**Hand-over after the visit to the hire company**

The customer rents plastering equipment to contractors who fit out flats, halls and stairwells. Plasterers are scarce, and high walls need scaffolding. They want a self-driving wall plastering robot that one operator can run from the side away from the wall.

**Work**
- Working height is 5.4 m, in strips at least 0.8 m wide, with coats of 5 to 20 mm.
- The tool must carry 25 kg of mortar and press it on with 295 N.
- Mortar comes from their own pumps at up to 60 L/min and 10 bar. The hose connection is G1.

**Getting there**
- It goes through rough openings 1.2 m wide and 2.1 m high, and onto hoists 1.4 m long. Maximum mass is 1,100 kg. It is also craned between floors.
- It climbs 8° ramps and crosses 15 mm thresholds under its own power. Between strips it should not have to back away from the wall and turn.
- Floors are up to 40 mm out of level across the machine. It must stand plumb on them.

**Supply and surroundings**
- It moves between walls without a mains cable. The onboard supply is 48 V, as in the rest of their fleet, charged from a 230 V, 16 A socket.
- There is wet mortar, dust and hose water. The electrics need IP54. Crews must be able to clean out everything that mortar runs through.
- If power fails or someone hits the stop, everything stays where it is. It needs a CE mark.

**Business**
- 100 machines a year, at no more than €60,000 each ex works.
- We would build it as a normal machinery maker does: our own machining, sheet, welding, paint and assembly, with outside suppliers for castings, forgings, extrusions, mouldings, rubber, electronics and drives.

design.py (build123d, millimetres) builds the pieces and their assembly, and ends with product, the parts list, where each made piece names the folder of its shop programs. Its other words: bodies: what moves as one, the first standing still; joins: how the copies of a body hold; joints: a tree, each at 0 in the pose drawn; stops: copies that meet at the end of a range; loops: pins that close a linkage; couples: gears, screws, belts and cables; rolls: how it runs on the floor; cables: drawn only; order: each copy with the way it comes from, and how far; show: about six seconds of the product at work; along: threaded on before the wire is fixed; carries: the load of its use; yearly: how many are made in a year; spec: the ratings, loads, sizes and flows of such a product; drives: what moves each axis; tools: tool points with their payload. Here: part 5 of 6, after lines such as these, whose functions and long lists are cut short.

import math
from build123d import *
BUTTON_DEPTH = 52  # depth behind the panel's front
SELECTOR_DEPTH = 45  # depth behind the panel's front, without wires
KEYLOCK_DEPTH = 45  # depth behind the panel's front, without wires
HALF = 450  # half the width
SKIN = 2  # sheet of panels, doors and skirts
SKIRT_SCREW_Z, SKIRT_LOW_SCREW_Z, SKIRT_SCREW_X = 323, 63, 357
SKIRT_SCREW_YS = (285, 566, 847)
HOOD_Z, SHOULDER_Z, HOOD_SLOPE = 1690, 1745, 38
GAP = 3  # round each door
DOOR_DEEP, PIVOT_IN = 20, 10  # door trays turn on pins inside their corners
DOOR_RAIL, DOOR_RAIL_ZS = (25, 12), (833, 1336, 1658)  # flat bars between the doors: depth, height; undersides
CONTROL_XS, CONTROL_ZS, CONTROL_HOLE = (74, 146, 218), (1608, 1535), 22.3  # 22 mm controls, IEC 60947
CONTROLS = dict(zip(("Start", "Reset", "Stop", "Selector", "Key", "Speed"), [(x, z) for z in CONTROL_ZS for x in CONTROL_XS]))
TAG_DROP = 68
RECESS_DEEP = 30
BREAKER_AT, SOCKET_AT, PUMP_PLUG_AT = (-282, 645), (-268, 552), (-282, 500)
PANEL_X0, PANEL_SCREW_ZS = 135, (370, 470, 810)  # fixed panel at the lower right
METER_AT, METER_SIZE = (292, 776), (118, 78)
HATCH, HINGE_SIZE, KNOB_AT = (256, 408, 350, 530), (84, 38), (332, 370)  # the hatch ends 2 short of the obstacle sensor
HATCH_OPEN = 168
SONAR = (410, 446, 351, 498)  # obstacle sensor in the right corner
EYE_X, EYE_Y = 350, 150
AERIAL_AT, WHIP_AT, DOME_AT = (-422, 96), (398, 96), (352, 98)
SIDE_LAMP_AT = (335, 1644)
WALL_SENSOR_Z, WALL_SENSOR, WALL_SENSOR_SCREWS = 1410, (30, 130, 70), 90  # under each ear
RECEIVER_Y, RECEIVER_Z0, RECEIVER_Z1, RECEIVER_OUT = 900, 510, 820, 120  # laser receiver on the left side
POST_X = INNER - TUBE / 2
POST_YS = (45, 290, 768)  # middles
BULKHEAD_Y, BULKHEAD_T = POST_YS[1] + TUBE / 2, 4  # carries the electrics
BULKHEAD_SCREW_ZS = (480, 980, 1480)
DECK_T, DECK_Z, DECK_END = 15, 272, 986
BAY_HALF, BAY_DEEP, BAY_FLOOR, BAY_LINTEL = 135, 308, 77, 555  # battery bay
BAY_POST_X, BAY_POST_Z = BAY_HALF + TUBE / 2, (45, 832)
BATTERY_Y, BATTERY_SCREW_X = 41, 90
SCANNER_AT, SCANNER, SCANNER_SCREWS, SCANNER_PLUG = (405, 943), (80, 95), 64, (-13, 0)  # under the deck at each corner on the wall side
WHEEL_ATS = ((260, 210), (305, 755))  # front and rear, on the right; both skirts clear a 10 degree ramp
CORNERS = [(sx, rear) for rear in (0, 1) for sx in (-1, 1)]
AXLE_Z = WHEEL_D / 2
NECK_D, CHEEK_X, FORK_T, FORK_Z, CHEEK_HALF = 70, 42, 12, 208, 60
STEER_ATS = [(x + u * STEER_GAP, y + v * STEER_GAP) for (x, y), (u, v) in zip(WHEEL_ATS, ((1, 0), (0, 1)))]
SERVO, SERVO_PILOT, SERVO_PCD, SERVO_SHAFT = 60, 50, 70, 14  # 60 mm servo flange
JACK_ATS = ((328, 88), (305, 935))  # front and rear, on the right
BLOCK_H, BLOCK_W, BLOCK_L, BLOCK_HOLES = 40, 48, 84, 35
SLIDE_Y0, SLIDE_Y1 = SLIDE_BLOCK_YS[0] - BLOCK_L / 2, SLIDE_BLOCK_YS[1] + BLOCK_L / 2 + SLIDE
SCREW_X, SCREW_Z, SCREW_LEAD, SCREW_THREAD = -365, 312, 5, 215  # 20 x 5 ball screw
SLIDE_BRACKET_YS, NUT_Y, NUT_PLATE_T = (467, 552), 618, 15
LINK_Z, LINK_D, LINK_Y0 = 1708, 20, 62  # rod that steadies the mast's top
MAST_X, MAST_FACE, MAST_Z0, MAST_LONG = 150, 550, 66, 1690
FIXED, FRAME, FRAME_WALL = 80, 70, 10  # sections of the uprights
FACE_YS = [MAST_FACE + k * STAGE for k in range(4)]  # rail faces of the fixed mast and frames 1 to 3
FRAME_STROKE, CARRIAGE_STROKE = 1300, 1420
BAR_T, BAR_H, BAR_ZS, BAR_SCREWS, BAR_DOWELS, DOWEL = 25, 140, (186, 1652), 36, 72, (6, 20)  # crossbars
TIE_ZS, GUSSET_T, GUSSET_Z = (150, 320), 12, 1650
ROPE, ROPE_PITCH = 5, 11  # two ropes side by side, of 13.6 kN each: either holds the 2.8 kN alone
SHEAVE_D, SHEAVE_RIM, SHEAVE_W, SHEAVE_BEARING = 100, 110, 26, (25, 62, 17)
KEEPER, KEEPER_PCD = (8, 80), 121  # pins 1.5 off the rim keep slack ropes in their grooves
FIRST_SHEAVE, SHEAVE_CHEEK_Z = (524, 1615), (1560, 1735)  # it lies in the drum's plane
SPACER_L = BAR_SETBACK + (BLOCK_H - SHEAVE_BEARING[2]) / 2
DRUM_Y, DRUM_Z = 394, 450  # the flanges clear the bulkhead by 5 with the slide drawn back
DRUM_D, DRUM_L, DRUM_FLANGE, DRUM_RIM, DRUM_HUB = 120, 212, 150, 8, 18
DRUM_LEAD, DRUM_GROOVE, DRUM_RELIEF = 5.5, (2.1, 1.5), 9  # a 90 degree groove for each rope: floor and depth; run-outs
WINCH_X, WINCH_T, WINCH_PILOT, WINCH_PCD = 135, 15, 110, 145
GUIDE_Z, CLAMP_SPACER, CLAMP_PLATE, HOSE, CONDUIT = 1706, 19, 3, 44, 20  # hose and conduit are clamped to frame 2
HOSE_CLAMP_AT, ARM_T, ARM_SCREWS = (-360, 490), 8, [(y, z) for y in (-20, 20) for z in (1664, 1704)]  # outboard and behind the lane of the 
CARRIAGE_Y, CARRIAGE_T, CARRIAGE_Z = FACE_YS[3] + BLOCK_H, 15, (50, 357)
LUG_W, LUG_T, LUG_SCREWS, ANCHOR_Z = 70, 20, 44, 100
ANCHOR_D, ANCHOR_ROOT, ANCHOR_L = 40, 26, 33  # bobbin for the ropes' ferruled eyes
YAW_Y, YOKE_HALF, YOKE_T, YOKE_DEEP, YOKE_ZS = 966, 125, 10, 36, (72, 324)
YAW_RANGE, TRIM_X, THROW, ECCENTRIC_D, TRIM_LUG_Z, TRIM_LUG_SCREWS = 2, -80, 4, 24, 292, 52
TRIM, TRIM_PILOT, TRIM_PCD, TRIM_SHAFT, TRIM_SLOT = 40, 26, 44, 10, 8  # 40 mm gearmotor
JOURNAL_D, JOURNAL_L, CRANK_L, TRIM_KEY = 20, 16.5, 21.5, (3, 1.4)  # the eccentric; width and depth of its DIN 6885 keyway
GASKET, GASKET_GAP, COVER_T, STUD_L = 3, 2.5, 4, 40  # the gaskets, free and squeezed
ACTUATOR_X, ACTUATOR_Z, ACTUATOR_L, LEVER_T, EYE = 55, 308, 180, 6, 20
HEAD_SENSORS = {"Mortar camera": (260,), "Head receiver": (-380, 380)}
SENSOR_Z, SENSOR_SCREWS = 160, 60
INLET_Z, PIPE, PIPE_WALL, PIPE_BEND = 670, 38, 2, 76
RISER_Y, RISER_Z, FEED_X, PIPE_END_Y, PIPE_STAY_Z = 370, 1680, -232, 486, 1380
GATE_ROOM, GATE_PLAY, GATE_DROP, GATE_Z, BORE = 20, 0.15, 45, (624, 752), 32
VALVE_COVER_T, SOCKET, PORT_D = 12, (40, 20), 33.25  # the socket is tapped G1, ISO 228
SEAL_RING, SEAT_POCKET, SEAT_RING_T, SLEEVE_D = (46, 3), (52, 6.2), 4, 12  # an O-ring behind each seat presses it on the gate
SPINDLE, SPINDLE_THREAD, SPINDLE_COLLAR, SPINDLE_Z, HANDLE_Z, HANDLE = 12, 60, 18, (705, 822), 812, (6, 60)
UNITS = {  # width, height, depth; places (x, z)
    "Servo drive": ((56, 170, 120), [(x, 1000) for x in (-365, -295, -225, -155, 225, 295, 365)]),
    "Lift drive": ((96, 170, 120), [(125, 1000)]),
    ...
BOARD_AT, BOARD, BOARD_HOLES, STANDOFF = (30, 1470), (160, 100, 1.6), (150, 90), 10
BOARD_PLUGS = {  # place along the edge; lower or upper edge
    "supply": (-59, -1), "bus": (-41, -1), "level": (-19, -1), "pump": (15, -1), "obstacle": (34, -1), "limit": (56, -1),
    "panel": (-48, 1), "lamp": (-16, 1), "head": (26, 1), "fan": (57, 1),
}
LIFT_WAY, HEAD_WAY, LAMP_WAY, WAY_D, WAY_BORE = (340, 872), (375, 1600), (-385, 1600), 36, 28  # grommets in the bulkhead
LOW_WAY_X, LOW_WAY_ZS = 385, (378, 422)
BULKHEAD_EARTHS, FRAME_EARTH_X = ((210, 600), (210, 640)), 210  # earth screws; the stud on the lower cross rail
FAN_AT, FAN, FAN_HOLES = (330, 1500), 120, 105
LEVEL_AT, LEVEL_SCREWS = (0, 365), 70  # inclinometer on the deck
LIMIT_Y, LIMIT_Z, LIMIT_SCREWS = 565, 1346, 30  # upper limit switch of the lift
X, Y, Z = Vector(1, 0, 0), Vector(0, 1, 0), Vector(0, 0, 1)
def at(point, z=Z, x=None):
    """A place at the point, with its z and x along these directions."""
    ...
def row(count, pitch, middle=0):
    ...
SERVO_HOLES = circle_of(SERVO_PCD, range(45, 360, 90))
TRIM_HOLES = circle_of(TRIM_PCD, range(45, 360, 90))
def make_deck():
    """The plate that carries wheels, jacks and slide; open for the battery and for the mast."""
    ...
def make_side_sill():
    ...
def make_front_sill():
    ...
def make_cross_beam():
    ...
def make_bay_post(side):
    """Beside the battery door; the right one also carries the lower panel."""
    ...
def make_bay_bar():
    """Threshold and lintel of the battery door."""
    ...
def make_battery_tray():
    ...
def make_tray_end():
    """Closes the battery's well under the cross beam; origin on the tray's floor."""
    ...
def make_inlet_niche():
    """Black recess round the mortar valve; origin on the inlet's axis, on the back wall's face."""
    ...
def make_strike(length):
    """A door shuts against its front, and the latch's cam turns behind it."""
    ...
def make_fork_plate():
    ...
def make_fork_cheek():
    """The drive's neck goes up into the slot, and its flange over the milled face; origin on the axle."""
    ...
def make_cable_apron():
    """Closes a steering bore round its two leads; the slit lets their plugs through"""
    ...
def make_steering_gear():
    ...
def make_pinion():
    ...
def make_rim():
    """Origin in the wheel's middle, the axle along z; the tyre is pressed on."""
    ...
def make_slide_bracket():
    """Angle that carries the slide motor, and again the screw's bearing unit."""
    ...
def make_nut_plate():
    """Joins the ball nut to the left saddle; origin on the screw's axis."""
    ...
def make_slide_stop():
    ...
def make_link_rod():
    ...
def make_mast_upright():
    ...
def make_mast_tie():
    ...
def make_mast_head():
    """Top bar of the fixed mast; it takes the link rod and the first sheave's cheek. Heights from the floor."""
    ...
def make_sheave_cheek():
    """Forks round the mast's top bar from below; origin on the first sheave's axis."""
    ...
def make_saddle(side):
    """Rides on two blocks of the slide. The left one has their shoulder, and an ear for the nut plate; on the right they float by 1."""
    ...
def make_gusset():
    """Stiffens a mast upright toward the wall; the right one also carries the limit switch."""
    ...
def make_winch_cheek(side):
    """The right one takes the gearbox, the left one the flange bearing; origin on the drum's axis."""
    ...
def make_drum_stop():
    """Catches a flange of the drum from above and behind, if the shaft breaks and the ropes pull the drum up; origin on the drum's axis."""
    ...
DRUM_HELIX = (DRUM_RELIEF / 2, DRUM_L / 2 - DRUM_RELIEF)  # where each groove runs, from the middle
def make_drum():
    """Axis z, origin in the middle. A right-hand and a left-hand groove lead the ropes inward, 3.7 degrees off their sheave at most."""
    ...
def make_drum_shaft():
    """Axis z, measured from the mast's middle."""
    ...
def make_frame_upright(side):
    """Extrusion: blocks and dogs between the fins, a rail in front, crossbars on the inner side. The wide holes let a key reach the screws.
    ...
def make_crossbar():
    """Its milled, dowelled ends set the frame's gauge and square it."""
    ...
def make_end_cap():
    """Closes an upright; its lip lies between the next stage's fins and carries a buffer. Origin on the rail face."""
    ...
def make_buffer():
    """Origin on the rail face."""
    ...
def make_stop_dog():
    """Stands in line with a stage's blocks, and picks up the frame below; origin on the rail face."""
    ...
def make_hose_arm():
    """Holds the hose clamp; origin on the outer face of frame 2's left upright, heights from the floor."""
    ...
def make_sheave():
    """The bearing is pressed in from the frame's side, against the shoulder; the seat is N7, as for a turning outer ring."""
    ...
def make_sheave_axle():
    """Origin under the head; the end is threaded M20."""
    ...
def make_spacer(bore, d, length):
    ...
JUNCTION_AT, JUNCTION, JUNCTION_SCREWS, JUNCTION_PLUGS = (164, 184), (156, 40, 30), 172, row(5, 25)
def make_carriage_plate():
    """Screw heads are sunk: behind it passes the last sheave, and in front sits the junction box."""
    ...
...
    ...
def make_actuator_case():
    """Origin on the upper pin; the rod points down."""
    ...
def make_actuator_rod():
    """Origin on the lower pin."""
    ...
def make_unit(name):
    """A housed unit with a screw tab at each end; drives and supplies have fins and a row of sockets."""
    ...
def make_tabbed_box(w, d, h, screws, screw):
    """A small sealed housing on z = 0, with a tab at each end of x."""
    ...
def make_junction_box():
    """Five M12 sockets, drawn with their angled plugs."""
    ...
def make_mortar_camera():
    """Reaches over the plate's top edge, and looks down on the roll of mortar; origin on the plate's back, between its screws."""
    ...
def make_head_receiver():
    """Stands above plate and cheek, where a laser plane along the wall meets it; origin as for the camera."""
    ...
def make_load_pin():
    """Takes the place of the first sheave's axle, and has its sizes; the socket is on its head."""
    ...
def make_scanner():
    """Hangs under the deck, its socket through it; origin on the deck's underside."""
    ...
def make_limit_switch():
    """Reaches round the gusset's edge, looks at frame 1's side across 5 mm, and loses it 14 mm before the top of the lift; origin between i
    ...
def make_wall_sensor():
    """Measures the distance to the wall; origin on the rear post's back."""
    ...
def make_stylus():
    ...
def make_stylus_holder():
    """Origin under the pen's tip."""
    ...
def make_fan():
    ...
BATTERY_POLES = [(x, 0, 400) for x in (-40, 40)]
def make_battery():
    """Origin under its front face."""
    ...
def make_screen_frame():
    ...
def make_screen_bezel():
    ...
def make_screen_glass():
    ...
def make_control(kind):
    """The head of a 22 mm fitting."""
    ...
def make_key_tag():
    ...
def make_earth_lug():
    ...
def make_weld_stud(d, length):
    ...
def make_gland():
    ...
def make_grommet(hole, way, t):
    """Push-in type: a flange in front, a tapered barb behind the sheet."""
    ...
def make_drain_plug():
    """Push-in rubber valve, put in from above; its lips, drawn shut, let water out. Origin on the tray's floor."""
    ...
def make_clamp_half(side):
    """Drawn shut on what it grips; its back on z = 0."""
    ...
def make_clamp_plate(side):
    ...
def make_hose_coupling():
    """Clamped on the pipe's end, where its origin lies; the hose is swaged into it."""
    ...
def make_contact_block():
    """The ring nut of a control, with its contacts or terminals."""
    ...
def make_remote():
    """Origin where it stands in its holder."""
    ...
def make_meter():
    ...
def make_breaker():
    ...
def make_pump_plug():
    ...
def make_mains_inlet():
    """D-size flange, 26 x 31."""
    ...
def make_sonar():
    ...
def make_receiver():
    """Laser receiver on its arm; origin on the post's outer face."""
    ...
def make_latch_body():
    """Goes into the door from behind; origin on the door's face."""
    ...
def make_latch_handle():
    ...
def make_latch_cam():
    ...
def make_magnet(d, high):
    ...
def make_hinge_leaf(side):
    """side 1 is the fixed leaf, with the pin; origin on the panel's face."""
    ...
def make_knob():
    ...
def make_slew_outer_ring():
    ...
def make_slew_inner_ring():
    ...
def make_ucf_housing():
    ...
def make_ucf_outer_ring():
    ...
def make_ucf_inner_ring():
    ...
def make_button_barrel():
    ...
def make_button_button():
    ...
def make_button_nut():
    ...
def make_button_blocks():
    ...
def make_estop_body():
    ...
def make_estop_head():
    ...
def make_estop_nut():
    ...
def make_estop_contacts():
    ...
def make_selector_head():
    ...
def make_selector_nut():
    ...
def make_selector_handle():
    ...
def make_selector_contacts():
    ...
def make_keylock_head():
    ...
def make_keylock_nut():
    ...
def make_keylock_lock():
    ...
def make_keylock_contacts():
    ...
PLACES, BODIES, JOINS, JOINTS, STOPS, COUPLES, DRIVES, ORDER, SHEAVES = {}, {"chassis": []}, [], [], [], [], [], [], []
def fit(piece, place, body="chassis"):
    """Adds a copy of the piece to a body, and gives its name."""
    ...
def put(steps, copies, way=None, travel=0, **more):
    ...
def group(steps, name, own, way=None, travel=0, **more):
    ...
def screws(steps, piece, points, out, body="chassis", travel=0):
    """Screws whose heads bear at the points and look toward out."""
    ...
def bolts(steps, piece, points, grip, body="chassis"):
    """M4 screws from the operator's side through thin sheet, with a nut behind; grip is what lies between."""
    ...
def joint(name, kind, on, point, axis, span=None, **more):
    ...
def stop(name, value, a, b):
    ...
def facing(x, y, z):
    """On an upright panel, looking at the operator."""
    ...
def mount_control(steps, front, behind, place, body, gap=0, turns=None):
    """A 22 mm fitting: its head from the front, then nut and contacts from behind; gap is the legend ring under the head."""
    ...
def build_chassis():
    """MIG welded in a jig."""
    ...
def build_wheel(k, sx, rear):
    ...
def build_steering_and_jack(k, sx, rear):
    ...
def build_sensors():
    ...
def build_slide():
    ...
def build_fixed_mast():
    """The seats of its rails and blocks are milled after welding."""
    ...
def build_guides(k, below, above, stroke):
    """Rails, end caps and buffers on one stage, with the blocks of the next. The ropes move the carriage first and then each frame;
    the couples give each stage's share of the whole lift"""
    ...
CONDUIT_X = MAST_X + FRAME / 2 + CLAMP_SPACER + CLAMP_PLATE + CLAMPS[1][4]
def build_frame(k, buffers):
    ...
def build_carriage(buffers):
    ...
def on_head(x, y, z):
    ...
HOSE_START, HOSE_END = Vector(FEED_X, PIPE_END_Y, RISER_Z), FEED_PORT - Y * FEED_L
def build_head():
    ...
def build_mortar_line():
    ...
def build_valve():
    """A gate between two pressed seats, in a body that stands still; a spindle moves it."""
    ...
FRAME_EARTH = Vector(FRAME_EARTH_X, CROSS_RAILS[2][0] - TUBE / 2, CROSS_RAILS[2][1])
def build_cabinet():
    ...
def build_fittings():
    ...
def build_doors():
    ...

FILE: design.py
def build_panels():
    for s, name in ((-1, "Left"), (1, "Right")):
        steps = []
        panel = put(steps, fit(name + " side panel", Pos(s * HALF, 0, 0)))
        if s < 0:
            mount_control(steps, ("Side lamp",), ("Contact block",), at((-HALF, *SIDE_LAMP_AT), -X, Y), "chassis")
        group(ORDER, "left side", steps, path=[X * -60, Y * -60]) if s < 0 else put(ORDER, panel, X, 60)
        screws(ORDER, "Blue button screw M5x10", [(s * HALF, y, z) for y, z in SIDE_SCREWS], X * s)
        put(ORDER, fit(name + " skirt", Pos(s * HALF, 0, 0)), X * s, 270)
        screws(ORDER, "Button screw M5x10", [(s * HALF, y, SKIRT_SCREW_Z) for y in SKIRT_SCREW_YS], X * s)
    put(ORDER, fit("Front skirt", Pos()), -Y, 30)
    screws(ORDER, "Button screw M5x10", [(x, 0, z) for x, z in FRONT_SKIRT_SCREWS], -Y)

    steps = []
    put(steps, fit("Lower panel", Pos()))
    put(steps, fit("Battery meter", facing(METER_AT[0], 0, METER_AT[1])), -Y, 30)
    bolts(steps, "Black button screw M4x16", [(x, -10, z) for x, z in METER_SCREWS], 10 + SKIN)
    hinge = Pos(HINGE_X, 0, HINGE_Z)
    put(steps, [fit("Hinge leaf", hinge), fit("Hinge flap", hinge, "hatch")], -Y, 10)
    hatch = put(steps, fit("Hatch", hinge, "hatch"), Y, 10)
    heads = [bolts(steps, "Button screw M4x8", [(x, -2, HINGE_Z + s * 12) for x in row(3, 30, HINGE_X)], 2 + SKIN, body) for s, body in ((1, "chassis"), (-1, "hatch"))]
    put(steps, fit("Hatch knob", facing(KNOB_AT[0], 0, KNOB_AT[1]), "hatch"), -Y, 8)
    put(steps, fit("Nut M4", at((KNOB_AT[0], SKIN, KNOB_AT[1]), Y), "hatch"), Y, 6)
    put(ORDER, [fit("Panel spacer", facing(POST_X, DOOR_RAIL[0], z)) for z in PANEL_POST_ZS], -Y, 30)
    group(ORDER, "lower panel", steps, -Y, 40)
    screws(ORDER, "Blue button screw M5x10", [(BAY_POST_X, 0, z) for z in PANEL_SCREW_ZS], -Y)
    screws(ORDER, "Blue button screw M5x30", [(POST_X, 0, z) for z in PANEL_POST_ZS], -Y)
    joint("hatch", "hinge", "chassis", (HINGE_X, -3, HINGE_Z), -X, [0, HATCH_OPEN], holds_by=["Hatch magnet-1", hatch])
    stop("hatch", 0, hatch, "Hatch magnet-1")
    stop("hatch", HATCH_OPEN, heads[1][0], heads[0][0])

    steps = []
    put(steps, fit("Hood", Pos()))
    for name, (x, y) in (("Aerial", AERIAL_STUD), ("Whip aerial", WHIP_AT), ("Network dome", DOME_AT)):
        put(steps, fit(name, Pos(x, y, SHOULDER_Z)), Z, 20)
        put(steps, fit("Nut M12", at((x, y, SHOULDER_Z - SKIN - 6), Z, Y)), -Z, 14)
    group(ORDER, "hood", steps, Z, 80)
    screws(ORDER, "Blue button screw M5x10", [(s * POST_X, HOOD_SCREW_Y, SHOULDER_Z) for s in (-1, 1)], Z)
    put(ORDER, [fit("Lifting eye", Pos(s * EYE_X, y, z)) for s in (-1, 1) for y, z in ((EYE_Y, SHOULDER_Z), (POST_YS[2], SHOULDER_Z - SKIN))], Z, 30)


def build():
    build_chassis()
    for k, corner in enumerate(CORNERS, 1):
        build_wheel(k, *corner)
    build_sensors()
    build_slide()
    build_fixed_mast()
    for k, corner in enumerate(CORNERS, 1):
        build_steering_and_jack(k, *corner)
    for k in (1, 2, 3):
        build_frame(k, build_guides(k - 1, f"frame {k - 1}" if k > 1 else "slide", f"frame {k}", FRAME_STROKE))
    build_carriage(build_guides(3, "frame 3", "carriage", CARRIAGE_STROKE))
    build_head()
    build_mortar_line()
    build_valve()
    build_cabinet()
    build_fittings()
    build_doors()
    build_panels()


build()


CABLES, ORANGE, GREY, RED, VIOLET, GREEN, EARTH = [], "orange rubber", "grey rubber", "red rubber", "#6a3d9a rubber", "green rubber", "#9acd32 rubber"


def cable(d, *way, finish="black rubber", bend=3):
    """Runs through the corner points with bends of bend x d; a body's name in the list holds the points after it."""
    body, corners, through = "chassis", [], []
    for item in way:
        if isinstance(item, str):
            body = item
        else:
            corners.append((body, Vector(item)))
    runs = [b - a for (_, a), (_, b) in zip(corners, corners[1:])]
    for (body, point), before, after in zip(corners, [runs[0], *runs], [*runs, runs[-1]]):
        tangent = bend * d * math.tan(math.radians(before.get_angle(after)) / 2)
        for run, side in ((before, -1), (after, 1)):
            spot = point + run.normalized() * side * min(tangent, run.length)
            if not through or (spot - through[-1][1]).length > 1:
                through.append([body, spot, run.normalized()])
    CABLES.append({"d": d, "finish": finish, "through": through})


def socket(name, k, copy=0, up=0):
    """Socket k on the front of a unit of the bulkhead."""
    (w, h, d), places = UNITS[name]
    x, z = places[copy]
    return Vector(row(int(w // 26), 24, x)[k], BULKHEAD_Y - d - 6, z - h / 4 + up)


def leave(point, aisle):
    """Out of a socket, to an aisle in front of the units."""
    return [point, (point.X, aisle, point.Z)]


def enter(point, aisle):
    return leave(point, aisle)[::-1]


def plug(name, reach, aisle):
    """Out of a plug of the I/O board, to an aisle."""
    u, side = BOARD_PLUGS[name]
    x, y, z = BOARD_AT[0] + u, BULKHEAD_Y - STANDOFF - BOARD[2] - 4, BOARD_AT[1] + side * BOARD[1] / 2
    return [(x, y, z), (x, y, z + side * reach), (x, aisle, z + side * reach)]


def reeve_rope(side):
    """From the drum over the top sheave of each stage and under the bottom sheave of the next, to the carriage. Each rope's length is set at its eye."""
    r, lane, wound = (DRUM_D + ROPE) / 2, side * ROPE_PITCH / 2, 1350
    points = [["lift", Vector(side * (DRUM_L / 2 + DRUM_RIM), DRUM_Y, DRUM_Z + DRUM_D / 2 + 6), X * -side]]
    for angle in (20, *range(90, wound + 1, 90)):
        turn, x = Z.rotate(Axis.X, angle), DRUM_HELIX[1] + DRUM_LEAD * (270 - angle) / 360
        points.append(["lift" if angle < wound else "slide", Vector(side * x, DRUM_Y, DRUM_Z) + turn * r, X.cross(turn)])
    points.insert(1, ["lift", points[0][1] - X * side * DRUM_RIM, X * -side])
    for k, (body, seat) in enumerate(SHEAVES):
        onward, across = (-X, seat.z_dir * math.copysign(1, seat.z_dir.Y)) if k else (Y, X)
        middle, up = seat.origin + across * lane, seat.y_dir
        entry = middle - onward * SHEAVE_D / 2
        way = points[-1][2] = (entry - points[-1][1]).normalized()
        points += [[body, entry, way], [body, middle + up * SHEAVE_D / 2, onward], [body, middle + onward * SHEAVE_D / 2, -Z]]
    r, eye = (ANCHOR_ROOT + ROPE) / 2, Vector(0, CARRIAGE_Y - BLOCK_H / 2 + lane, ANCHOR_Z)
    points += [["carriage", eye + spot, way] for spot, way in ((Z * 60, -Z), (-X * r, -Z), (-Z * r, X), (X * r, Z), (X * ROPE + Z * 50, Z))]
    CABLES.append({"d": ROPE, "finish": "steel", "through": points})


def lay_mast_lines():
    """Hose and head cable hang in two loops each, before and behind their clamps on frame 2. The head's feed rises 128 inboard of the hose clamp and 475 in front of it."""
    (x, y), z, reach = HOSE_CLAMP_AT, GUIDE_Z, 3 * HOSE + 15
    drop = HOSE_START + Y * (reach - 5)
    cable(HOSE, HOSE_START + Y * 4, drop, "frame 1", (drop.X, drop.Y, 380), (x, y - reach, 380), "frame 2", (x, y - reach, z), (x, y + reach, z),
          "frame 3", (x, y + reach, 1200), "carriage", (FEED_X, HOSE_END.Y - reach, 700), HOSE_END - Y * reach, "tilt", HOSE_END - Y * 4)
    x, y = CONDUIT_X, FACE_YS[2] - FRAME / 2
    (u, v), (w, _, _), box = HEAD_WAY, UNITS["Head terminals"][0], Vector(JUNCTION_AT[0], CARRIAGE_Y + CARRIAGE_T, JUNCTION_AT[1])
    cable(CONDUIT, (UNITS["Head terminals"][1][0][0] + w / 2, 240, v), (u, 240, v), (u, 480, v), "frame 1", (u - 25, 480, 400), (x + 15, 610, 370), "frame 2", (x, 610, z), (x, y + 90, z),
          "frame 3", (250, 800, 420), "carriage", (box.X, box.Y + 19, 420), box + (0, 19, JUNCTION[0] / 2))
    plugs = [box + (0, JUNCTION[2] + 22, v) for v in JUNCTION_PLUGS]
    inward = lambda point: [point - X * 7, point + (-22, 9, 0)]  # in front of the yoke's cheek
    trim, actuator = Vector(TRIM_X + 34, YAW_Y, TRIM_LUG_Z - 121), Vector(ACTUATOR_X + 38, YAW_Y, ACTUATOR_Z - 101)
    cable(6, "carriage", *inward(plugs[4]), plugs[4] + (-165, 9, 0), trim + X * 36, trim, finish=ORANGE)
    cable(5, "carriage", *inward(plugs[3]), plugs[3] + (-56, 9, 0), "actuator", actuator + (6, 30, -45), actuator - Z * 45, actuator)
    (camera,), (left, right), z = *HEAD_SENSORS.values(), SENSOR_Z + 52
    for point, out, route in (
        (plugs[2], 30, [(camera, 15, 150), (camera, 15, z), (camera, PLATE_BACK - 12, z)]),
        (plugs[1], 42, [(right - 50, 16, 150), (right - 50, 45, z), (right - 23, 45, z)]),
        (plugs[0], 54, [(box.X + 54, 16, 140), (left + 50, 16, 140), (left + 50, 45, z), (left + 23, 45, z)]),
    ):
        cable(5, "carriage", point + X * 7, point + X * out, "tilt", *[on_head(*p) for p in route])


def wire_corners(s):
    """One side: down in front of the drives, and for the rear corner through the bulkhead and along the sill.
    A wheel's leads hang free for 400 or more along its steering axis, and twist there."""
    outer, middle, inner = (0, 1, 2) if s < 0 else (6, 5, 4)
    out, near = (0, 1) if s < 0 else (1, 0)
    side = lambda *points: [(s * x, y, z) for x, y, z in points]
    (a, b), (low, high), top = row(2, 9, LOW_WAY_X), row(2, 11, LOW_WAY_ZS[0]), LOW_WAY_ZS[1]
    slot, steer_z, jack_z = FORK_Z + FORK_T / 2, DECK_Z + 171, DECK_Z + 367
    for rear, (x, y) in enumerate(WHEEL_ATS):
        motor, brake = x + 2.5, x - 4
        routes = (
            ([(a, 150, 795), (a, 258, 740), (a, 258, high), (a, y - 65, high), (a, y - 65, 680), (motor, y, 680)], [(a, 138, 780), (a, 246, 725), (a, 246, low), (a, y - 50, low), (a, y - 50, 700), (brake, y, 700)])
            if rear else ([(motor, 150, 830), (motor, y, 740)], [(brake, 138, 810), (brake, y, 710)])
        )
        for d, up, aisle, route, (u, _, v) in zip((8, 5), (0, 14), (150, 138), routes, DRIVE_PLUGS):
            cable(d, *leave(socket("Servo drive", near, outer if rear else middle, up), aisle), *side(*route),
                  f"steer {CORNERS.index((s, rear)) + 1}", *side((route[-1][0], y, slot), (x + u, y, slot), (x + u, y, AXLE_Z + v)), finish=ORANGE if d == 8 else GREY)
    ((x0, y0), (x1, y1)), ((u0, v0), (u1, v1)) = STEER_ATS, JACK_ATS
    for drive_at, k, aisle, route in (
        (middle, out, 150, [(307, 150, 830), (x0, y0 - 70, 780), (x0, y0 - 70, steer_z), (x0, y0 - 44, steer_z)]),
        (outer, out, 150, [(b, 150, 830), (b, 258, 780), (b, 258, high), (b, y1, high), (b, y1, steer_z), (x1 + 44, y1, steer_z)]),
        (inner, near, 100, [(213, 100, 740), (u0 + 70, v0, 740), (u0 + 70, v0, jack_z), (u0 + 44, v0, jack_z)]),
        (inner, out, 120, [(237, 120, 760), (b, 120, 760), (b, 246, 700), (b, 246, low), (b, v1 - 35, low), (b, v1, jack_z), (u1 + 44, v1, jack_z)]),
    ):
        cable(8, *leave(socket("Servo drive", k, drive_at), aisle), *side(*route), finish=ORANGE)
    lane, start, (x, y) = LOW_WAY_X + 15, socket("Safety relay", 1 + (s > 0), up=-8), (SCANNER_AT[0] + SCANNER_PLUG[0], SCANNER_AT[1])
    cable(6, *leave(start, 164), (start.X, 164, 1110), *side((lane, 164, 1110), (lane, 164, 790), (lane, 272, 640), (x, 272, 560), (x, 272, top), (x, 345, top), (lane, 420, top), (lane, y, top), (x, y, 340), (x, y, DECK_Z + 20)), finish="yellow rubber")
    x, y, z = LOW_WAY_X - 1, POST_YS[2], WALL_SENSOR_Z  # the wall sensor ends the drives' CAN line
    cable(5, *side((373, 240, 1085), (373, 240, 1107), (lane + 3, 240, 1107), (lane, 240, 780), (lane, 286, 700), (x, 286, 600), (x, 286, top + 9), (x, 345, top + 9), (x + 9, y - 38, top + 9), (x + 9, y - 38, z), (x + 9, y + 60, z), (POST_X - WALL_SENSOR[0] / 2, y + 60, z)), finish=VIOLET)


def wire_mast_drives():
    (u, v), motor_x, top, motor_y = LIFT_WAY, WINCH_X + WINCH_T + WINCH_PLUG[0], DRUM_Z + WINCH_PLUG[2], SLIDE_BRACKET_YS[0] - 117
    z = LOW_WAY_ZS[1] - 2
    cable(8, *leave(socket("Servo drive", 0, 3), 150), (-167, 150, 880), (-300, 180, 880), (-360, 272, 700), (2 - LOW_WAY_X, 272, 520), (2 - LOW_WAY_X, 272, z), (SCREW_X - 7, motor_y, z), (SCREW_X - 7, motor_y, SCREW_Z + 44), finish=ORANGE)
    cable(6, *leave(socket("Servo drive", 1, 3), 110), (-143, 110, 1330), (254, 110, 1330), *enter(socket("Head terminals", 3), 110), finish=ORANGE)
    cable(14, *leave(socket("Lift drive", 1), 82), (125, 82, v), (u - 5, 82, v), (u - 5, DRUM_Y, v), (u - 5, DRUM_Y, 1090), "slide", (motor_x - 22, DRUM_Y, 1090), (motor_x - 22, DRUM_Y, top), finish=ORANGE)
    cable(8, *leave(socket("Lift drive", 2), 66), (149, 66, v), (u + 7, 66, v), (u + 7, 360, v), (u + 7, 360, 1000), "slide", (motor_x + 22, DRUM_Y, 1000), (motor_x + 22, DRUM_Y, top), finish=GREEN)
    x, y, z = MAST_X + FIXED / 2 + GUSSET_T + 5, LIMIT_Y + 60, LIMIT_Z - 66
    cable(4, *plug("limit", 30, 168), (u - 2, 168, 1390), (u - 2, 168, v + 10.5), (u - 2, 330, v + 10.5), (u - 2, 330, 1150), "slide", (x, 440, 1150), (x, 440, z), (x, y, z), (x - 3, y, LIMIT_Z - 9), finish=GREY)
    start, (y, z) = socket("Safety relay", 3, up=-8), FIRST_SHEAVE
    cable(5, *leave(start, 52), (start.X, 52, v - 10.5), (u + 2, 52, v - 10.5), (u + 2, 340, v - 10.5), (u + 34, 345, v - 10.5), (u + 34, 345, 1200), "slide", (250, 425, 1200), (-70, 425, 1300), (-70, y, z), (-SHEAVE_BEARING[2] / 2 - 20, y, z), finish="yellow rubber")


def wire_supply():
    y = BATTERY_Y + 9
    minus, plus = (Vector(x, y, BAY_FLOOR + z) for x, _, z in BATTERY_POLES)
    cable(12, plus, (185, y, plus.Z), (185, 140, plus.Z), (185, 140, 1140), (42, 140, 1140), *enter(socket("Contactor", 1, 1), 190), finish=RED)
    cable(12, *leave(socket("Contactor", 0, 1), 190), *enter(socket("Contactor", 1, 0), 190), finish=RED)
    cable(12, *leave(socket("Contactor", 0, 0), 160), (-32, 140, 1080), *enter(socket("Bus block", 1), 140), finish=RED)
    cable(12, minus, (-190, y, minus.Z), (-190, 130, minus.Z), (-190, 130, 860), (-56, 130, 860), *enter(socket("Bus block", 0), 130))
    for up, finish in ((6, RED), (-6, "black rubber")):
        cable(10, *leave(socket("Bus block", 3, up=up), 140), *enter(socket("Lift drive", 0, up=up), 140), finish=finish)
    cable(8, *leave(socket("Charger", 3), 175), (-164, 175, 770), (54, 175, 770), (54, 175, 1070), (54, 258, 1070), (54, 258, 1165), finish=RED)  # to the battery's side of the contactors
    cable(8, *leave(socket("Charger", 2), 200), (-188, 200, 800), (-8, 150, 800), *enter(socket("Bus block", 2), 150))
    cable(6, (60, 270, 1190), (85, 270, 1190), finish=RED)
    cable(6, *leave(socket("Converter", 1), 180), (126, 180, 1270), (-254, 180, 1270), *enter(socket("Fuse block", 3), 180), finish=RED)
    xs, top = [x for x, _ in UNITS["Servo drive"][1]], 1085
    for drives, bus_x in ((xs[:4], -60), (xs[4:], 20)):  # 2 x 6 mm2 to each drive, from its own fuse
        for k, x in enumerate(drives):
            y = 295 - 12 * k
            cable(10, (bus_x, y, 1005), (bus_x, y, top + 34), (x, y, top + 34), (x, y, top), finish=RED)
    chain = sorted([*xs, UNITS["Lift drive"][1][0][0]])
    for a, b in zip(chain, chain[1:]):  # CAN and safe torque off
        cable(5, (a + 8, 240, top), (a + 8, 240, top + 22), (b - 8, 240, top + 22), (b - 8, 240, top), finish=VIOLET)
    cable(5, *leave(socket("Safety relay", 0, up=-8), 176), (-201, 176, 1130), (-155, 222, 1130), (-155, 222, top), finish=VIOLET)
    cable(4, *leave(socket("Safety relay", 0), 150), (-180, 150, 1222), (-82, 150, 1222), (-82, BULKHEAD_Y - 70, 1222), finish=GREY)
    cable(4, *leave(socket("Safety relay", 0, up=8), 138), (-201, 138, 1222), (20, 138, 1222), (20, BULKHEAD_Y - 70, 1222), finish=GREY)
    cable(4, *leave(socket("Fuse block", 3, up=-7), 215), (-220, 215, 1173), finish=RED)
    cable(5, *leave(socket("Fuse block", 0), 200), *enter(socket("Controller", 0), 200), finish=RED)
    cable(5, *leave(socket("Fuse block", 2), 215), (-278, 215, 1300), (-29, 215, 1300), *plug("supply", 30, 215)[::-1], finish=RED)


def wire_mains():
    """Both leads twist along the door's hinge line, and glands grip them at the breaker."""
    (x, z), ((u, low), (_, high)), y = INLET_AT, GLAND_ATS, 90
    cable(9, (x, INLET_Y + 28, z), (x, y, z), (x, y, 549), (-120, y, 549), (-205, 56, 549), "mains door", (-205, 56, low), (u + 40, y, low), (u, y, low), (u, RECESS_DEEP - 8, low))
    cable(9, "mains door", (u, RECESS_DEEP - 8, high), (u, y, high), (u + 40, y, high), (-205, 56, high), (-205, 56, 716), "chassis", (-212, 170, 716), *enter(socket("Charger", 1), 170))
    inlet, door, plate = ([(u, INLET_Y - 3, EARTH_Z + 22), (u, INLET_Y - 3, top)] for u, top in zip(EARTH_XS, (495, 508, 520)))
    cable(3, *inlet, (x, INLET_Y + 17, 495), (x, INLET_Y + 17, z + 11), finish=EARTH)
    u, v = DOOR_EARTH
    cable(4, *door, (250, 40, 508), (250, 74, 538), (-232, 74, 538), (-232, 74, 490), "mains door", (u - 10, 34, 475), (u, SKIN + 3.8, v + 45), (u, SKIN + 3.8, v + 22), finish=EARTH)
    lower, upper = ([(u + 46, BULKHEAD_Y - 3, v), (u + 22, BULKHEAD_Y - 3, v)] for u, v in BULKHEAD_EARTHS)
    cable(4, *plate, (236, 30, 520), (236, 280, 520), lower[0][:2] + (550,), *lower, finish=EARTH)
    cable(4, *upper[::-1], (upper[0][0], FRAME_EARTH.Y - 4, 700), FRAME_EARTH + (0, -4, -70), FRAME_EARTH + (0, -4, -22), finish=EARTH)


def over_hinge(k):
    """Lead k of the control door hangs in a slack loop beside the hinge."""
    x = -396 + 12 * k
    return [(x, 110 + 10 * k, 1600 - 12 * k), (x, 110 + 10 * k, 1380 + 12 * k), "control door", (x + 40, 58 + 8 * k, 1380 + 12 * k)]


def wire_signals():
    spot = lambda name, y, u=0, v=0: (CONTROLS[name][0] + u, y, CONTROLS[name][1] + v)
    cable(6, *plug("panel", 80, 110), *over_hinge(0), (CONTROL_XS[0], 58, 1380), (CONTROL_XS[0], 38, 1450), spot("Selector", 38, 0, -20), finish=GREY)
    for a, b in (("Selector", "Key"), ("Key", "Speed"), ("Selector", "Start"), ("Start", "Reset")):
        deep = {"Start": BUTTON_DEPTH, "Reset": BUTTON_DEPTH, "Speed": 32}
        end = lambda name, v: spot(name, deep.get(name, SELECTOR_DEPTH), -10 * (name in ("Start", "Reset", "Key")), v)
        v = 14 if b in ("Start", "Speed") else -14
        cable(4, "control door", *leave(Vector(end(a, v if b != "Reset" else 14)), 66), *enter(Vector(end(b, -14 if b in ("Start", "Key") else 14)), 66), finish=GREY)
    cable(5, (-150, 230, 1250), (-150, 230, 1330), (-100, 120, 1330), (-100, 120, 1588), *over_hinge(1), (CONTROL_XS[2] + 40, 66, 1392), spot("Stop", 66, 40, -40), spot("Stop", 38, 5, -45), spot("Stop", 38, 5, -19), finish="yellow rubber")
    cable(4, *leave(socket("Converter", 3), 146), (174, 146, 1564), *over_hinge(3), spot("Key", 82, 10, -119), spot("Key", 82, 10), spot("Key", KEYLOCK_DEPTH, 10), finish=RED)  # the key's second contact turns the converter on
    cable(6, *leave(socket("Controller", 1), 130), (-322, 130, 1576), *over_hinge(2), (-260, 74, 1404), (-260, 74, 1450), (-260, 44, 1450))
    cable(5, *leave(socket("Controller", 8), 205), (-154, 205, 1370), (-11, 205, 1370), *plug("bus", 50, 205)[1::-1], finish=VIOLET)
    cable(5, *leave(socket("Controller", 2), 172), (-298, 172, 1130), (-365, 172, 1130), (-373, 222, 1130), (-373, 222, 1085), finish=VIOLET)
    cable(5, *leave(socket("Controller", 7), 190), *enter(socket("Radio", 0, up=-10), 190), finish=GREEN)
    cable(5, *leave(socket("Controller", 6), 160), (-202, 160, 1560), (150, 160, 1560), *enter(socket("Head terminals", 0), 160), finish=GREEN)
    cable(5, *leave(socket("Controller", 5), 150), (-226, 150, 1548), (170, 150, 1548), *enter(socket("Head terminals", 1), 150), finish=VIOLET)
    relay = lambda x, y: [(x, y, 1280), (x, y, 1250)]  # into the top of the safety controller
    cable(6, *plug("head", 22, 236), (-75, 236, 1542), (-75, 236, 1315), (-125, 260, 1315), *relay(-125, 260), finish=GREY)
    cable(6, *relay(-125, 215)[::-1], (-125, 198, 1290), (242, 185, 1290), (242, 185, 1530), *enter(socket("Head terminals", 2), 185), finish=GREY)
    cable(5, *plug("pump", 62, 280), (-175, 280, 1358), *relay(-175, 280), finish=GREY)
    x, y, z = plug("panel", 0, 0)[0]
    cable(4, (x - 9, y, z), (x - 9, y, z + 25), (-95, y, z + 25), (-95, y, 1335), (-150, y, 1335), *relay(-150, y), finish=GREY)  # tells the board of a stop
    cable(4, "control door", *leave(Vector(spot("Reset", BUTTON_DEPTH, 10, 14)), 70), spot("Stop", 70, -5, 34), spot("Stop", 38, -5, 34), spot("Stop", 38, -5, 19), finish="yellow rubber")
    x, y, z = plug("fan", 0, 0)[0]
    for u, finish in ((2, RED), (-2, "black rubber")):
        cable(2, (x + u, y, z), (x + u, y, z + 50 - u), (FAN_AT[0] - 30 - u, 294, z + 50 - u), (FAN_AT[0] - 30 - u, 294, FAN_AT[1] + FAN / 2), finish=finish)
    (u, v), (y, z) = LAMP_WAY, SIDE_LAMP_AT
    cable(4, *plug("lamp", 100, 250), (u - 3, 250, v + 6), (u - 3, 326, v + 6), (u - 12, y, z), (32 - HALF, y, z), finish=GREY)
    cable(5, *leave(socket("Controller", 0, up=12), 215), (u - 5, 215, 1450), (u - 5, 215, v - 3), (u - 5, 334, v - 3), (-402, 325, 1540), (-402, 325, 700), (-402, RECEIVER_Y - 40, 700), (-465, RECEIVER_Y - 40, 700), (-480, RECEIVER_Y + 12, 700), finish=VIOLET)
    x, z = LOW_WAY_X - 2, LOW_WAY_ZS[1] - 2
    cable(5, *plug("level", 70, 96), (11, 96, 1310), (62, 96, 1310), (62, 96, 890), (62, 210, 890), (300, 210, 890), (360, 272, 700), (x, 272, 520), (x, 272, z), (x - 14, LEVEL_AT[1] - 14, z), (x - 14, LEVEL_AT[1] - 14, DECK_Z + 14), (60, LEVEL_AT[1] - 14, DECK_Z + 14), (27, LEVEL_AT[1] - 14, DECK_Z + 14), finish=VIOLET)
    cable(4, *plug("obstacle", 50, 52), (395, 52, 1370), (395, 52, 470), (395, 14, 470), (SONAR[0], 14, 470), finish=GREY)
    cable(5, *leave(socket("Safety relay", 2, up=8), 122), (-153, 122, 575), "mains door", (-200, 105, PUMP_PLUG_AT[1] + 20), (-215, 50, PUMP_PLUG_AT[1]), (PUMP_PLUG_AT[0], 50, PUMP_PLUG_AT[1]), (PUMP_PLUG_AT[0], RECESS_DEEP, PUMP_PLUG_AT[1]), finish=GREY)
    cable(5, *leave(socket("Controller", 4), 110), (-250, 110, 600), "mains door", (SOCKET_AT[0], 110, SOCKET_AT[1]), (SOCKET_AT[0], RECESS_DEEP + 32, SOCKET_AT[1]), finish=GREEN)
    cable(4, *leave(socket("Converter", 4), 56), (METER_AT[0], 56, 1177), (METER_AT[0], 56, METER_AT[1]), (METER_AT[0], 24, METER_AT[1]), finish=RED)
    for k, (x, y) in enumerate((AERIAL_STUD, DOME_AT, WHIP_AT)):
        end = socket("Radio", k, up=6)
        cable(4, (x, y, SHOULDER_Z - 14), (x, y, 1640 - 10 * k), (end.X, y, 1640 - 10 * k), *enter(end, y))


def hang_leads():
    """Thin leads on the face: the remote's, with a spare loop under the meter, the key's lanyard, and the cord of its tag."""
    y, (x, z), (w, h) = -16, METER_AT, METER_SIZE
    cable(3.5, "control door", (346, -20, REMOTE_SEAT - 2), (346, -20, 1400), (312, y, 1270), (296, y, 1170), (316, y, 1060), "chassis", (277, y, 970), (238, y, 880), (242, -6, 840), (242, -6, z + h / 2), bend=20)
    cable(3.5, (x - 22, -6, z - h / 2), (x - 46, -6, 680), (x - 8, -6, 650), (x + 36, -6, 688), (x + 2, -6, z - h / 2), bend=7)
    x, z = CONTROLS["Key"]
    cable(2, "control door", (x + 2, -37, z), (178, y, 1440), (182, y, 1250), "chassis", (206, y, 1075), (232, y, 910), (238, -6, 840), (238, -6, METER_AT[1] + h / 2), bend=20)
    cable(3, "control door", (x, -37, z), (x, -34, z - TAG_DROP + 12))


for side in (-1, 1):
    reeve_rope(side)
    wire_corners(side)
lay_mast_lines()
wire_mast_drives()
wire_supply()
wire_mains()
wire_signals()
hang_leads()


def copies(piece, shape):
    return [place * shape for place in PLACES[piece]]


if __name__ == "__main__":
    assembly = Compound(children=[
        *copies("Deck", make_deck()),  # Deck
        *copies("Cross beam", make_cross_beam()),  # Cross beam

        *copies("Left bay post", make_bay_post(-1)),  # Left bay post
        *copies("Right bay post", make_bay_post(1)),  # Right bay post
        *copies("Battery tray", make_battery_tray()),  # Battery tray
        *copies("Tray end", make_tray_end()),  # Tray end
        *copies("Weld nut", make_nut(8, 14, 6.5)),  # Weld nut
        *copies("Side sill", make_side_sill()),  # Side sill
        *copies("Front sill", make_front_sill()),  # Front sill
        *copies("Door sill", make_door_sill()),  # Door sill
        *copies("Inlet plate", make_inlet_plate()),  # Inlet plate
        *copies("Bay bar", make_bay_bar()),  # Bay bar
        *copies("Inlet niche", make_inlet_niche()),  # Inlet niche
        *copies("Bay strike", make_strike(17)),  # Bay strike
        *copies("Slewing outer ring", make_slew_outer_ring()),  # Slewing outer ring
        *copies("Slewing inner ring", make_slew_inner_ring()),  # Slewing inner ring
        *copies("Screw M5x20", make_cap_screw(5, 20)),  # Screw M5x20
        *copies("Steering gear", make_steering_gear()),  # Steering gear
        *copies("Fork plate", make_fork_plate()),  # Fork plate
        *copies("Fork cheek", make_fork_cheek()),  # Fork cheek
        *copies("Screw M5x45", make_cap_screw(5, 45)),  # Screw M5x45
        *copies("Wheel drive", make_wheel_drive()),  # Wheel drive
        *copies("Wheel hub", make_wheel_hub()),  # Wheel hub
        *copies("Rim", make_rim()),  # Rim
        *copies("Tyre", make_tyre()),  # Tyre
        *copies("Screw M6x20", make_cap_screw(6, 20)),  # Screw M6x20
        *copies("Cable apron", make_cable_apron()),  # Cable apron
        *copies("Inclinometer", make_tabbed_box(54, 44, 24, LEVEL_SCREWS, 5)),  # Inclinometer
        *copies("Screw M5x12", make_cap_screw(5, 12)),  # Screw M5x12
        *copies("Safety scanner", make_scanner()),  # Safety scanner
        *copies("Slide rail", make_rail(SLIDE_Y1 - SLIDE_Y0 - 2)),  # Slide rail
        *copies("Screw M6x25", make_cap_screw(6, 25)),  # Screw M6x25
        *copies("Rail block", make_rail_block()),  # Rail block
        *copies("Slide stop", make_slide_stop()),  # Slide stop
        *copies("Screw M8x40", make_cap_screw(8, 40)),  # Screw M8x40
        *copies("Slide bracket", make_slide_bracket()),  # Slide bracket
        *copies("Screw M8x25", make_cap_screw(8, 25)),  # Screw M8x25
        *copies("Screw support", make_support_housing()),  # Screw support
        *copies("Screw support inner", make_support_inner()),  # Screw support inner
        *copies("Ball screw", make_ball_screw()),  # Ball screw
        *copies("Ball nut", make_ball_nut()),  # Ball nut
        *copies("Nut plate", make_nut_plate()),  # Nut plate
        *copies("Coupling", make_coupling()),  # Coupling
        *copies("Slide motor", make_servo(SERVO, SERVO_PILOT, SERVO_HOLES, 5, SERVO_SHAFT, 0, 124)),  # Slide motor
        *copies("Slide motor shaft", make_servo_shaft(SERVO_SHAFT, 30)),  # Slide motor shaft
        *copies("Screw M5x16", make_cap_screw(5, 16)),  # Screw M5x16
        *copies("Mast upright", make_mast_upright()),  # Mast upright
        *copies("Mast tie", make_mast_tie()),  # Mast tie
        *copies("Mast head", make_mast_head()),  # Mast head
        *copies("Sheave cheek", make_sheave_cheek()),  # Sheave cheek
        *copies("Saddle", make_saddle(-1)),  # Saddle
        *copies("Right saddle", make_saddle(1)),  # Right saddle
        *copies("Gusset", make_gusset()),  # Gusset
        *copies("Bearing cheek", make_winch_cheek(-1)),  # Bearing cheek
        *copies("Gearbox cheek", make_winch_cheek(1)),  # Gearbox cheek
        *copies("Drum stop", make_drum_stop()),  # Drum stop
        *copies("Load pin", make_load_pin()),  # Load pin
        *copies("Sheave axle", make_sheave_axle()),  # Sheave axle
        *copies("Sheave", make_sheave()),  # Sheave
        *copies("Bearing outer ring", make_spacer(37.2, SHEAVE_BEARING[1], SHEAVE_BEARING[2])),  # Bearing outer ring
        *copies("Bearing inner ring", make_spacer(SHEAVE_BEARING[0], 36.6, SHEAVE_BEARING[2])),  # Bearing inner ring
        *copies("Sheave spacer", make_spacer(25.2, 32, SPACER_L)),  # Sheave spacer
        *copies("Washer M20", make_spacer(21, 37, 3)),  # Washer M20
        *copies("Nut M20", make_nut(20, 30, 18)),  # Nut M20
        *copies("Rope keeper", make_pin(*KEEPER)),  # Rope keeper
        *copies("Drum", make_drum()),  # Drum
        *copies("Drum shaft", make_drum_shaft()),  # Drum shaft
        *copies("Key", make_key()),  # Key
        *copies("Set screw M8x12", make_set_screw(8, 12)),  # Set screw M8x12
        *copies("Flange bearing", make_ucf_housing()),  # Flange bearing
        *copies("Flange bearing outer ring", make_ucf_outer_ring()),  # Flange bearing outer ring
        *copies("Flange bearing inner ring", make_ucf_inner_ring()),  # Flange bearing inner ring
        *copies("Screw M10x30", make_cap_screw(10, 30)),  # Screw M10x30
        *copies("Lift motor", make_winch_case()),  # Lift motor
        *copies("Lift output", make_winch_output()),  # Lift output
        *copies("Limit switch", make_limit_switch()),  # Limit switch
        *copies("Screw M4x10", make_cap_screw(4, 10)),  # Screw M4x10
        *copies("Steering motor", make_servo(SERVO, SERVO_PILOT, SERVO_HOLES, 5, SERVO_SHAFT, 66, 112)),  # Steering motor
        *copies("Steering shaft", make_servo_shaft(SERVO_SHAFT, 50, 25)),  # Steering shaft
        *copies("Pinion", make_pinion()),  # Pinion
        *copies("Set screw M5x6", make_set_screw(5, 6)),  # Set screw M5x6
        *copies("Jack", make_jack_case()),  # Jack
        *copies("Jack rod", make_jack_rod()),  # Jack rod
        *copies("Jack pad", make_jack_pad()),  # Jack pad
        *copies("Mast rail", make_rail(MAST_LONG - 2)),  # Mast rail
        *copies("End cap", make_end_cap()),  # End cap
        *copies("Buffer", make_buffer()),  # Buffer
        *copies("Stop dog", make_stop_dog()),  # Stop dog
        *copies("Left upright", make_frame_upright(-1)),  # Left upright
        *copies("Crossbar", make_crossbar()),  # Crossbar
        *copies("Dowel 6x20", make_pin(*DOWEL)),  # Dowel 6x20
        *copies("Right upright", make_frame_upright(1)),  # Right upright
        *copies("Screw M8x30", make_cap_screw(8, 30)),  # Screw M8x30
        *copies("Screw M6x16", make_cap_screw(6, 16)),  # Screw M6x16
        *copies("Hose arm", make_hose_arm()),  # Hose arm
        *copies("Clamp spacer", make_spacer(6.4, 14, CLAMP_SPACER)),  # Clamp spacer
        *copies("Hose clamp plate", make_clamp_plate(-1)),  # Hose clamp plate
        *copies("Hose clamp", make_clamp_half(-1)),  # Hose clamp
        *copies("Screw M6x80", make_cap_screw(6, 80)),  # Screw M6x80
        *copies("Conduit clamp plate", make_clamp_plate(1)),  # Conduit clamp plate
        *copies("Conduit clamp", make_clamp_half(1)),  # Conduit clamp
        *copies("Screw M6x70", make_cap_screw(6, 70)),  # Screw M6x70
        *copies("Carriage plate", make_carriage_plate()),  # Carriage plate
        *copies("Yaw lug", make_yaw_lug()),  # Yaw lug
        *copies("Screw M8x35", make_cap_screw(8, 35)),  # Screw M8x35
        *copies("Rope anchor", make_rope_anchor()),  # Rope anchor
        *copies("Washer M12", make_spacer(13, 24, 2.5)),  # Washer M12
        *copies("Screw M12x35", make_cap_screw(12, 35)),  # Screw M12x35
        *copies("Junction box", make_junction_box()),  # Junction box
        *copies("Yoke cheek", make_yoke_cheek()),  # Yoke cheek
        *copies("Yoke foot", make_yoke_foot()),  # Yoke foot
        *copies("Yoke top", make_yoke_top()),  # Yoke top
        *copies("Clevis lug", make_clevis_lug()),  # Clevis lug
        *copies("Flanged bush", make_flanged_bush()),  # Flanged bush
        *copies("Yaw pin", make_pivot_pin(LUG_T)),  # Yaw pin
        *copies("Set screw M5x12", make_set_screw(5, 12)),  # Set screw M5x12
        *copies("Trim lug", make_trim_lug()),  # Trim lug
        *copies("Trim bush", make_spacer(JOURNAL_D + 0.02, TRIM_PILOT + 0.04, 16)),  # Trim bush
        *copies("Trim motor", make_servo(TRIM, TRIM_PILOT, TRIM_HOLES, 4, TRIM_SHAFT, 44, 84)),  # Trim motor
        *copies("Trim shaft", make_servo_shaft(TRIM_SHAFT, 32, 20)),  # Trim shaft
        *copies("Screw M4x20", make_cap_screw(4, 20)),  # Screw M4x20
        *copies("Eccentric", make_eccentric()),  # Eccentric
        *copies("Set screw M5x8", make_set_screw(5, 8)),  # Set screw M5x8
        *copies("Forming plate", make_forming_plate()),  # Forming plate
        *copies("Manifold", make_manifold()),  # Manifold
        *copies("Manifold stud", make_weld_stud(6, STUD_L)),  # Manifold stud
        *copies("Manifold gasket", make_manifold_gasket()),  # Manifold gasket
        *copies("Manifold cover", make_manifold_cover()),  # Manifold cover
        *copies("Stainless nut M6", make_nut(6, 10, 5.2)),  # Stainless nut M6
        *copies("Head rib", make_head_rib()),  # Head rib
        *copies("Tilt lever", make_tilt_lever()),  # Tilt lever
        *copies("Scraper bar", make_scraper_bar()),  # Scraper bar
        *copies("Head cheek", make_head_cheek()),  # Head cheek
        *copies("Feed elbow", make_feed_elbow()),  # Feed elbow
        *copies("Hose coupling", make_hose_coupling()),  # Hose coupling
        *copies("Scraper", make_scraper()),  # Scraper
        *copies("Clamp bar", make_clamp_bar()),  # Clamp bar
        *copies("Stainless screw M6x16", make_cap_screw(6, 16)),  # Stainless screw M6x16
        *copies("Side dam", make_side_dam()),  # Side dam
        *copies("Stainless button screw M5x10", make_button_screw(5, 10)),  # Stainless button screw M5x10
        *copies("Mortar camera", make_mortar_camera()),  # Mortar camera
        *copies("Stainless button screw M3x6", make_button_screw(3, 6)),  # Stainless button screw M3x6
        *copies("Head receiver", make_head_receiver()),  # Head receiver
        *copies("Tilt actuator", make_actuator_case()),  # Tilt actuator
        *copies("Tilt actuator rod", make_actuator_rod()),  # Tilt actuator rod
        *copies("Clevis pin", make_clevis_pin()),  # Clevis pin
        *copies("Pin clip", make_clip()),  # Pin clip
        *copies("Tilt pin", make_pivot_pin(YOKE_T)),  # Tilt pin
        *copies("Stainless set screw M5x12", make_set_screw(5, 12)),  # Stainless set screw M5x12
        *copies("Standpipe", make_standpipe()),  # Standpipe
        *copies("Pipe flange", make_pipe_flange()),  # Pipe flange
        *copies("Pipe stay", make_pipe_stay()),  # Pipe stay
        *copies("Valve block", make_valve_block()),  # Valve block
        *copies("Pipe seal", make_spacer(32, PIPE, 3)),  # Pipe seal
        *copies("O-ring", make_o_ring()),  # O-ring
        *copies("Valve seat", make_valve_seat()),  # Valve seat
        *copies("Valve gate", make_valve_gate()),  # Valve gate
        *copies("Gate nut", make_nut(SPINDLE, 19, 10)),  # Gate nut
        *copies("Valve spindle", make_valve_spindle()),  # Valve spindle
        *copies("Valve handle", make_pin(*HANDLE)),  # Valve handle
        *copies("Valve spacer", make_spacer(6.4, SLEEVE_D, GATE_ROOM)),  # Valve spacer
        *copies("Valve cover", make_valve_cover()),  # Valve cover
        *copies("Inlet socket", make_spacer(PORT_D, *SOCKET)),  # Inlet socket
        *copies("Valve rod", make_valve_rod()),  # Valve rod
        *copies("Stainless screw M6x60", make_cap_screw(6, 60)),  # Stainless screw M6x60
        *copies("Valve bridge", make_valve_bridge()),  # Valve bridge
        *copies("Stainless screw M6x20", make_cap_screw(6, 20)),  # Stainless screw M6x20
        *copies("Base strip", make_base_strip()),  # Base strip
        *copies("Left front post", make_post(side_zs=GUARD_SCREW_ZS)),  # Left front post
        *copies("Middle post", make_post(back_zs=BULKHEAD_SCREW_ZS)),  # Middle post
        *copies("Rear post", make_post(back_zs=WALL_SENSOR_ZS)),  # Rear post
        *copies("Top rail", make_top_rail()),  # Top rail
        *copies("Front eye block", make_eye_block(True)),  # Front eye block
        *copies("Rear eye block", make_eye_block(False)),  # Rear eye block
        *copies("Cross rail", make_cross_rail()),  # Cross rail
        *copies("Right front post", make_post(face_zs=PANEL_POST_ZS + SONAR_SCREW_ZS)),  # Right front post
        *copies("Lower door rail", make_door_rail(0)),  # Lower door rail
        *copies("Middle door rail", make_door_rail(1)),  # Middle door rail
        *copies("Upper door rail", make_door_rail(2)),  # Upper door rail
        *copies("Mullion", make_mullion()),  # Mullion
        *copies("Door strike", make_strike(52)),  # Door strike
        *copies("Bulkhead", make_bulkhead()),  # Bulkhead
        *copies("Grommet", make_grommet(WAY_D, WAY_BORE, BULKHEAD_T)),  # Grommet
        *copies("Servo drive", make_unit("Servo drive")),  # Servo drive
        *copies("Lift drive", make_unit("Lift drive")),  # Lift drive
        *copies("Bus block", make_unit("Bus block")),  # Bus block
        *copies("Contactor", make_unit("Contactor")),  # Contactor
        *copies("Converter", make_unit("Converter")),  # Converter
        *copies("Safety relay", make_unit("Safety relay")),  # Safety relay
        *copies("Fuse block", make_unit("Fuse block")),  # Fuse block
        *copies("Controller", make_unit("Controller")),  # Controller
        *copies("Radio", make_unit("Radio")),  # Radio
        *copies("Head terminals", make_unit("Head terminals")),  # Head terminals
        *copies("Charger", make_unit("Charger")),  # Charger
        *copies("Screw M4x8", make_cap_screw(4, 8)),  # Screw M4x8
        *copies("Fan", make_fan()),  # Fan
        *copies("Screw M4x30", make_cap_screw(4, 30)),  # Screw M4x30
        *copies("Standoff", make_standoff()),  # Standoff
        *copies("IO board", make_io_board()),  # IO board
        *copies("Screw M3x6", make_cap_screw(3, 6)),  # Screw M3x6
        *copies("Screw M5x10", make_cap_screw(5, 10)),  # Screw M5x10
        *copies("Roof", make_roof()),  # Roof
        *copies("Small grommet", make_grommet(AERIAL_WAY, 4.5, SKIN)),  # Small grommet
        *copies("Button screw M5x10", make_button_screw(5, 10)),  # Button screw M5x10
        *copies("Screw M8x16", make_cap_screw(8, 16)),  # Screw M8x16
        *copies("Slot cover", make_slot_cover()),  # Slot cover
        *copies("Wall sensor", make_wall_sensor()),  # Wall sensor
        *copies("Beam bracket", make_beam_bracket()),  # Beam bracket
        *copies("Top beam", make_top_beam()),  # Top beam
        *copies("Link guide", make_link_guide()),  # Link guide
        *copies("Link bush", make_spacer(LINK_D + 0.02, LINK_D + 3.04, 30)),  # Link bush
        *copies("Link rod", make_link_rod()),  # Link rod
        *copies("Drain plug", make_drain_plug()),  # Drain plug
        *copies("Battery", make_battery()),  # Battery
        *copies("Mains inlet", make_mains_inlet()),  # Mains inlet
        *copies("Screw M3x8", make_cap_screw(3, 8)),  # Screw M3x8
        *copies("Hatch magnet", make_magnet(12, INLET_Y - SKIN)),  # Hatch magnet
        *copies("Earth lug", make_earth_lug()),  # Earth lug
        *copies("Spring washer M5", make_spacer(5.3, 10, 0.5)),  # Spring washer M5
        *copies("Screw M5x8", make_cap_screw(5, 8)),  # Screw M5x8
        *copies("Obstacle sensor", make_sonar()),  # Obstacle sensor
        *copies("Button screw M5x30", make_button_screw(5, 30)),  # Button screw M5x30
        *copies("Corner guard", make_corner_guard()),  # Corner guard
        *copies("Black button screw M5x10", make_button_screw(5, 10)),  # Black button screw M5x10
        *copies("Bumper", make_bumper()),  # Bumper
        *copies("Door magnet", make_magnet(25, DOOR_DEEP - SKIN)),  # Door magnet
        *copies("Receiver foot", make_receiver_foot()),  # Receiver foot
        *copies("Receiver post", make_receiver_post()),  # Receiver post
        *copies("Screw M8x20", make_cap_screw(8, 20)),  # Screw M8x20
        *copies("Laser receiver", make_receiver()),  # Laser receiver
        *copies("Control door", make_control_door()),  # Control door
        *copies("Latch", make_latch_body()),  # Latch
        *copies("Latch handle", make_latch_handle()),  # Latch handle
        *copies("Blue button screw M4x6", make_button_screw(4, 6)),  # Blue button screw M4x6
        *copies("Screen", make_screen_frame()),  # Screen
        *copies("Screen bezel", make_screen_bezel()),  # Screen bezel
        *copies("Screen glass", make_screen_glass()),  # Screen glass
        *copies("Screw M4x6", make_cap_screw(4, 6)),  # Screw M4x6
        *copies("Button barrel", make_button_barrel()),  # Button barrel
        *copies("Start button", make_button_button()),  # Start button
        *copies("Button nut", make_button_nut()),  # Button nut
        *copies("Button contacts", make_button_blocks()),  # Button contacts
        *copies("Reset button", make_button_button()),  # Reset button
        *copies("Stop collar", make_spacer(CONTROL_HOLE, 48, 1.5)),  # Stop collar
        *copies("Stop barrel", make_estop_body()),  # Stop barrel
        *copies("Stop button", make_estop_head()),  # Stop button
        *copies("Stop nut", make_estop_nut()),  # Stop nut
        *copies("Stop contacts", make_estop_contacts()),  # Stop contacts
        *copies("Selector barrel", make_selector_head()),  # Selector barrel
        *copies("Selector handle", make_selector_handle()),  # Selector handle
        *copies("Selector nut", make_selector_nut()),  # Selector nut
        *copies("Selector contacts", make_selector_contacts()),  # Selector contacts
        *copies("Key barrel", make_keylock_head()),  # Key barrel
        *copies("Key lock", make_keylock_lock()),  # Key lock
        *copies("Key nut", make_keylock_nut()),  # Key nut
        *copies("Key contacts", make_keylock_contacts()),  # Key contacts
        *copies("Speed knob", make_control("knob")),  # Speed knob
        *copies("Contact block", make_contact_block()),  # Contact block
        *copies("Remote holder", make_remote_holder()),  # Remote holder
        *copies("Black button screw M4x8", make_button_screw(4, 8)),  # Black button screw M4x8
        *copies("Nut M4", make_nut(4, 7, 3.2)),  # Nut M4
        *copies("Remote", make_remote()),  # Remote
        *copies("Key tag", make_key_tag()),  # Key tag
        *copies("Stylus holder", make_stylus_holder()),  # Stylus holder
        *copies("Stylus", make_stylus()),  # Stylus
        *copies("Door washer", make_spacer(6.4, 12, GAP)),  # Door washer
        *copies("Door shim", make_spacer(6.4, 12, GAP - 0.5)),  # Door shim
        *copies("Left door", make_door("Left door")),  # Left door
        *copies("Right door", make_right_door()),  # Right door
        *copies("Mains door", make_mains_door()),  # Mains door
        *copies("Recess pan", make_recess_pan()),  # Recess pan
        *copies("Earth stud", make_weld_stud(5, 10)),  # Earth stud
        *copies("Nut M5", make_nut(5, 8, 4.7)),  # Nut M5
        *copies("Breaker", make_breaker()),  # Breaker
        *copies("Pump socket", make_pump_plug()),  # Pump socket
        *copies("Button screw M4x10", make_button_screw(4, 10)),  # Button screw M4x10
        *copies("Gland", make_gland()),  # Gland
        *copies("Service socket", make_control("socket")),  # Service socket
        *copies("Battery door", make_door("Battery door")),  # Battery door
        *copies("Black button screw M4x6", make_button_screw(4, 6)),  # Black button screw M4x6
        *copies("Long door pin", make_pin(6, 28)),  # Long door pin
        *copies("Door pin", make_pin(6, 16)),  # Door pin
        *copies("Latch cam", make_latch_cam()),  # Latch cam
        *copies("Left side panel", make_side_panel(-1)),  # Left side panel
        *copies("Side lamp", make_control("lamp")),  # Side lamp
        *copies("Blue button screw M5x10", make_button_screw(5, 10)),  # Blue button screw M5x10
        *copies("Left skirt", make_side_skirt(-1)),  # Left skirt
        *copies("Right side panel", make_side_panel(1)),  # Right side panel
        *copies("Right skirt", make_side_skirt(1)),  # Right skirt
        *copies("Front skirt", make_front_skirt()),  # Front skirt
        *copies("Lower panel", make_lower_panel()),  # Lower panel
        *copies("Battery meter", make_meter()),  # Battery meter
        *copies("Black button screw M4x16", make_button_screw(4, 16)),  # Black button screw M4x16
        *copies("Hinge leaf", make_hinge_leaf(1)),  # Hinge leaf
        *copies("Hinge flap", make_hinge_leaf(-1)),  # Hinge flap
        *copies("Hatch", make_hatch()),  # Hatch
        *copies("Button screw M4x8", make_button_screw(4, 8)),  # Button screw M4x8
        *copies("Hatch knob", make_knob()),  # Hatch knob
        *copies("Panel spacer", make_spacer(5.3, 12, DOOR_RAIL[0] - SKIN)),  # Panel spacer
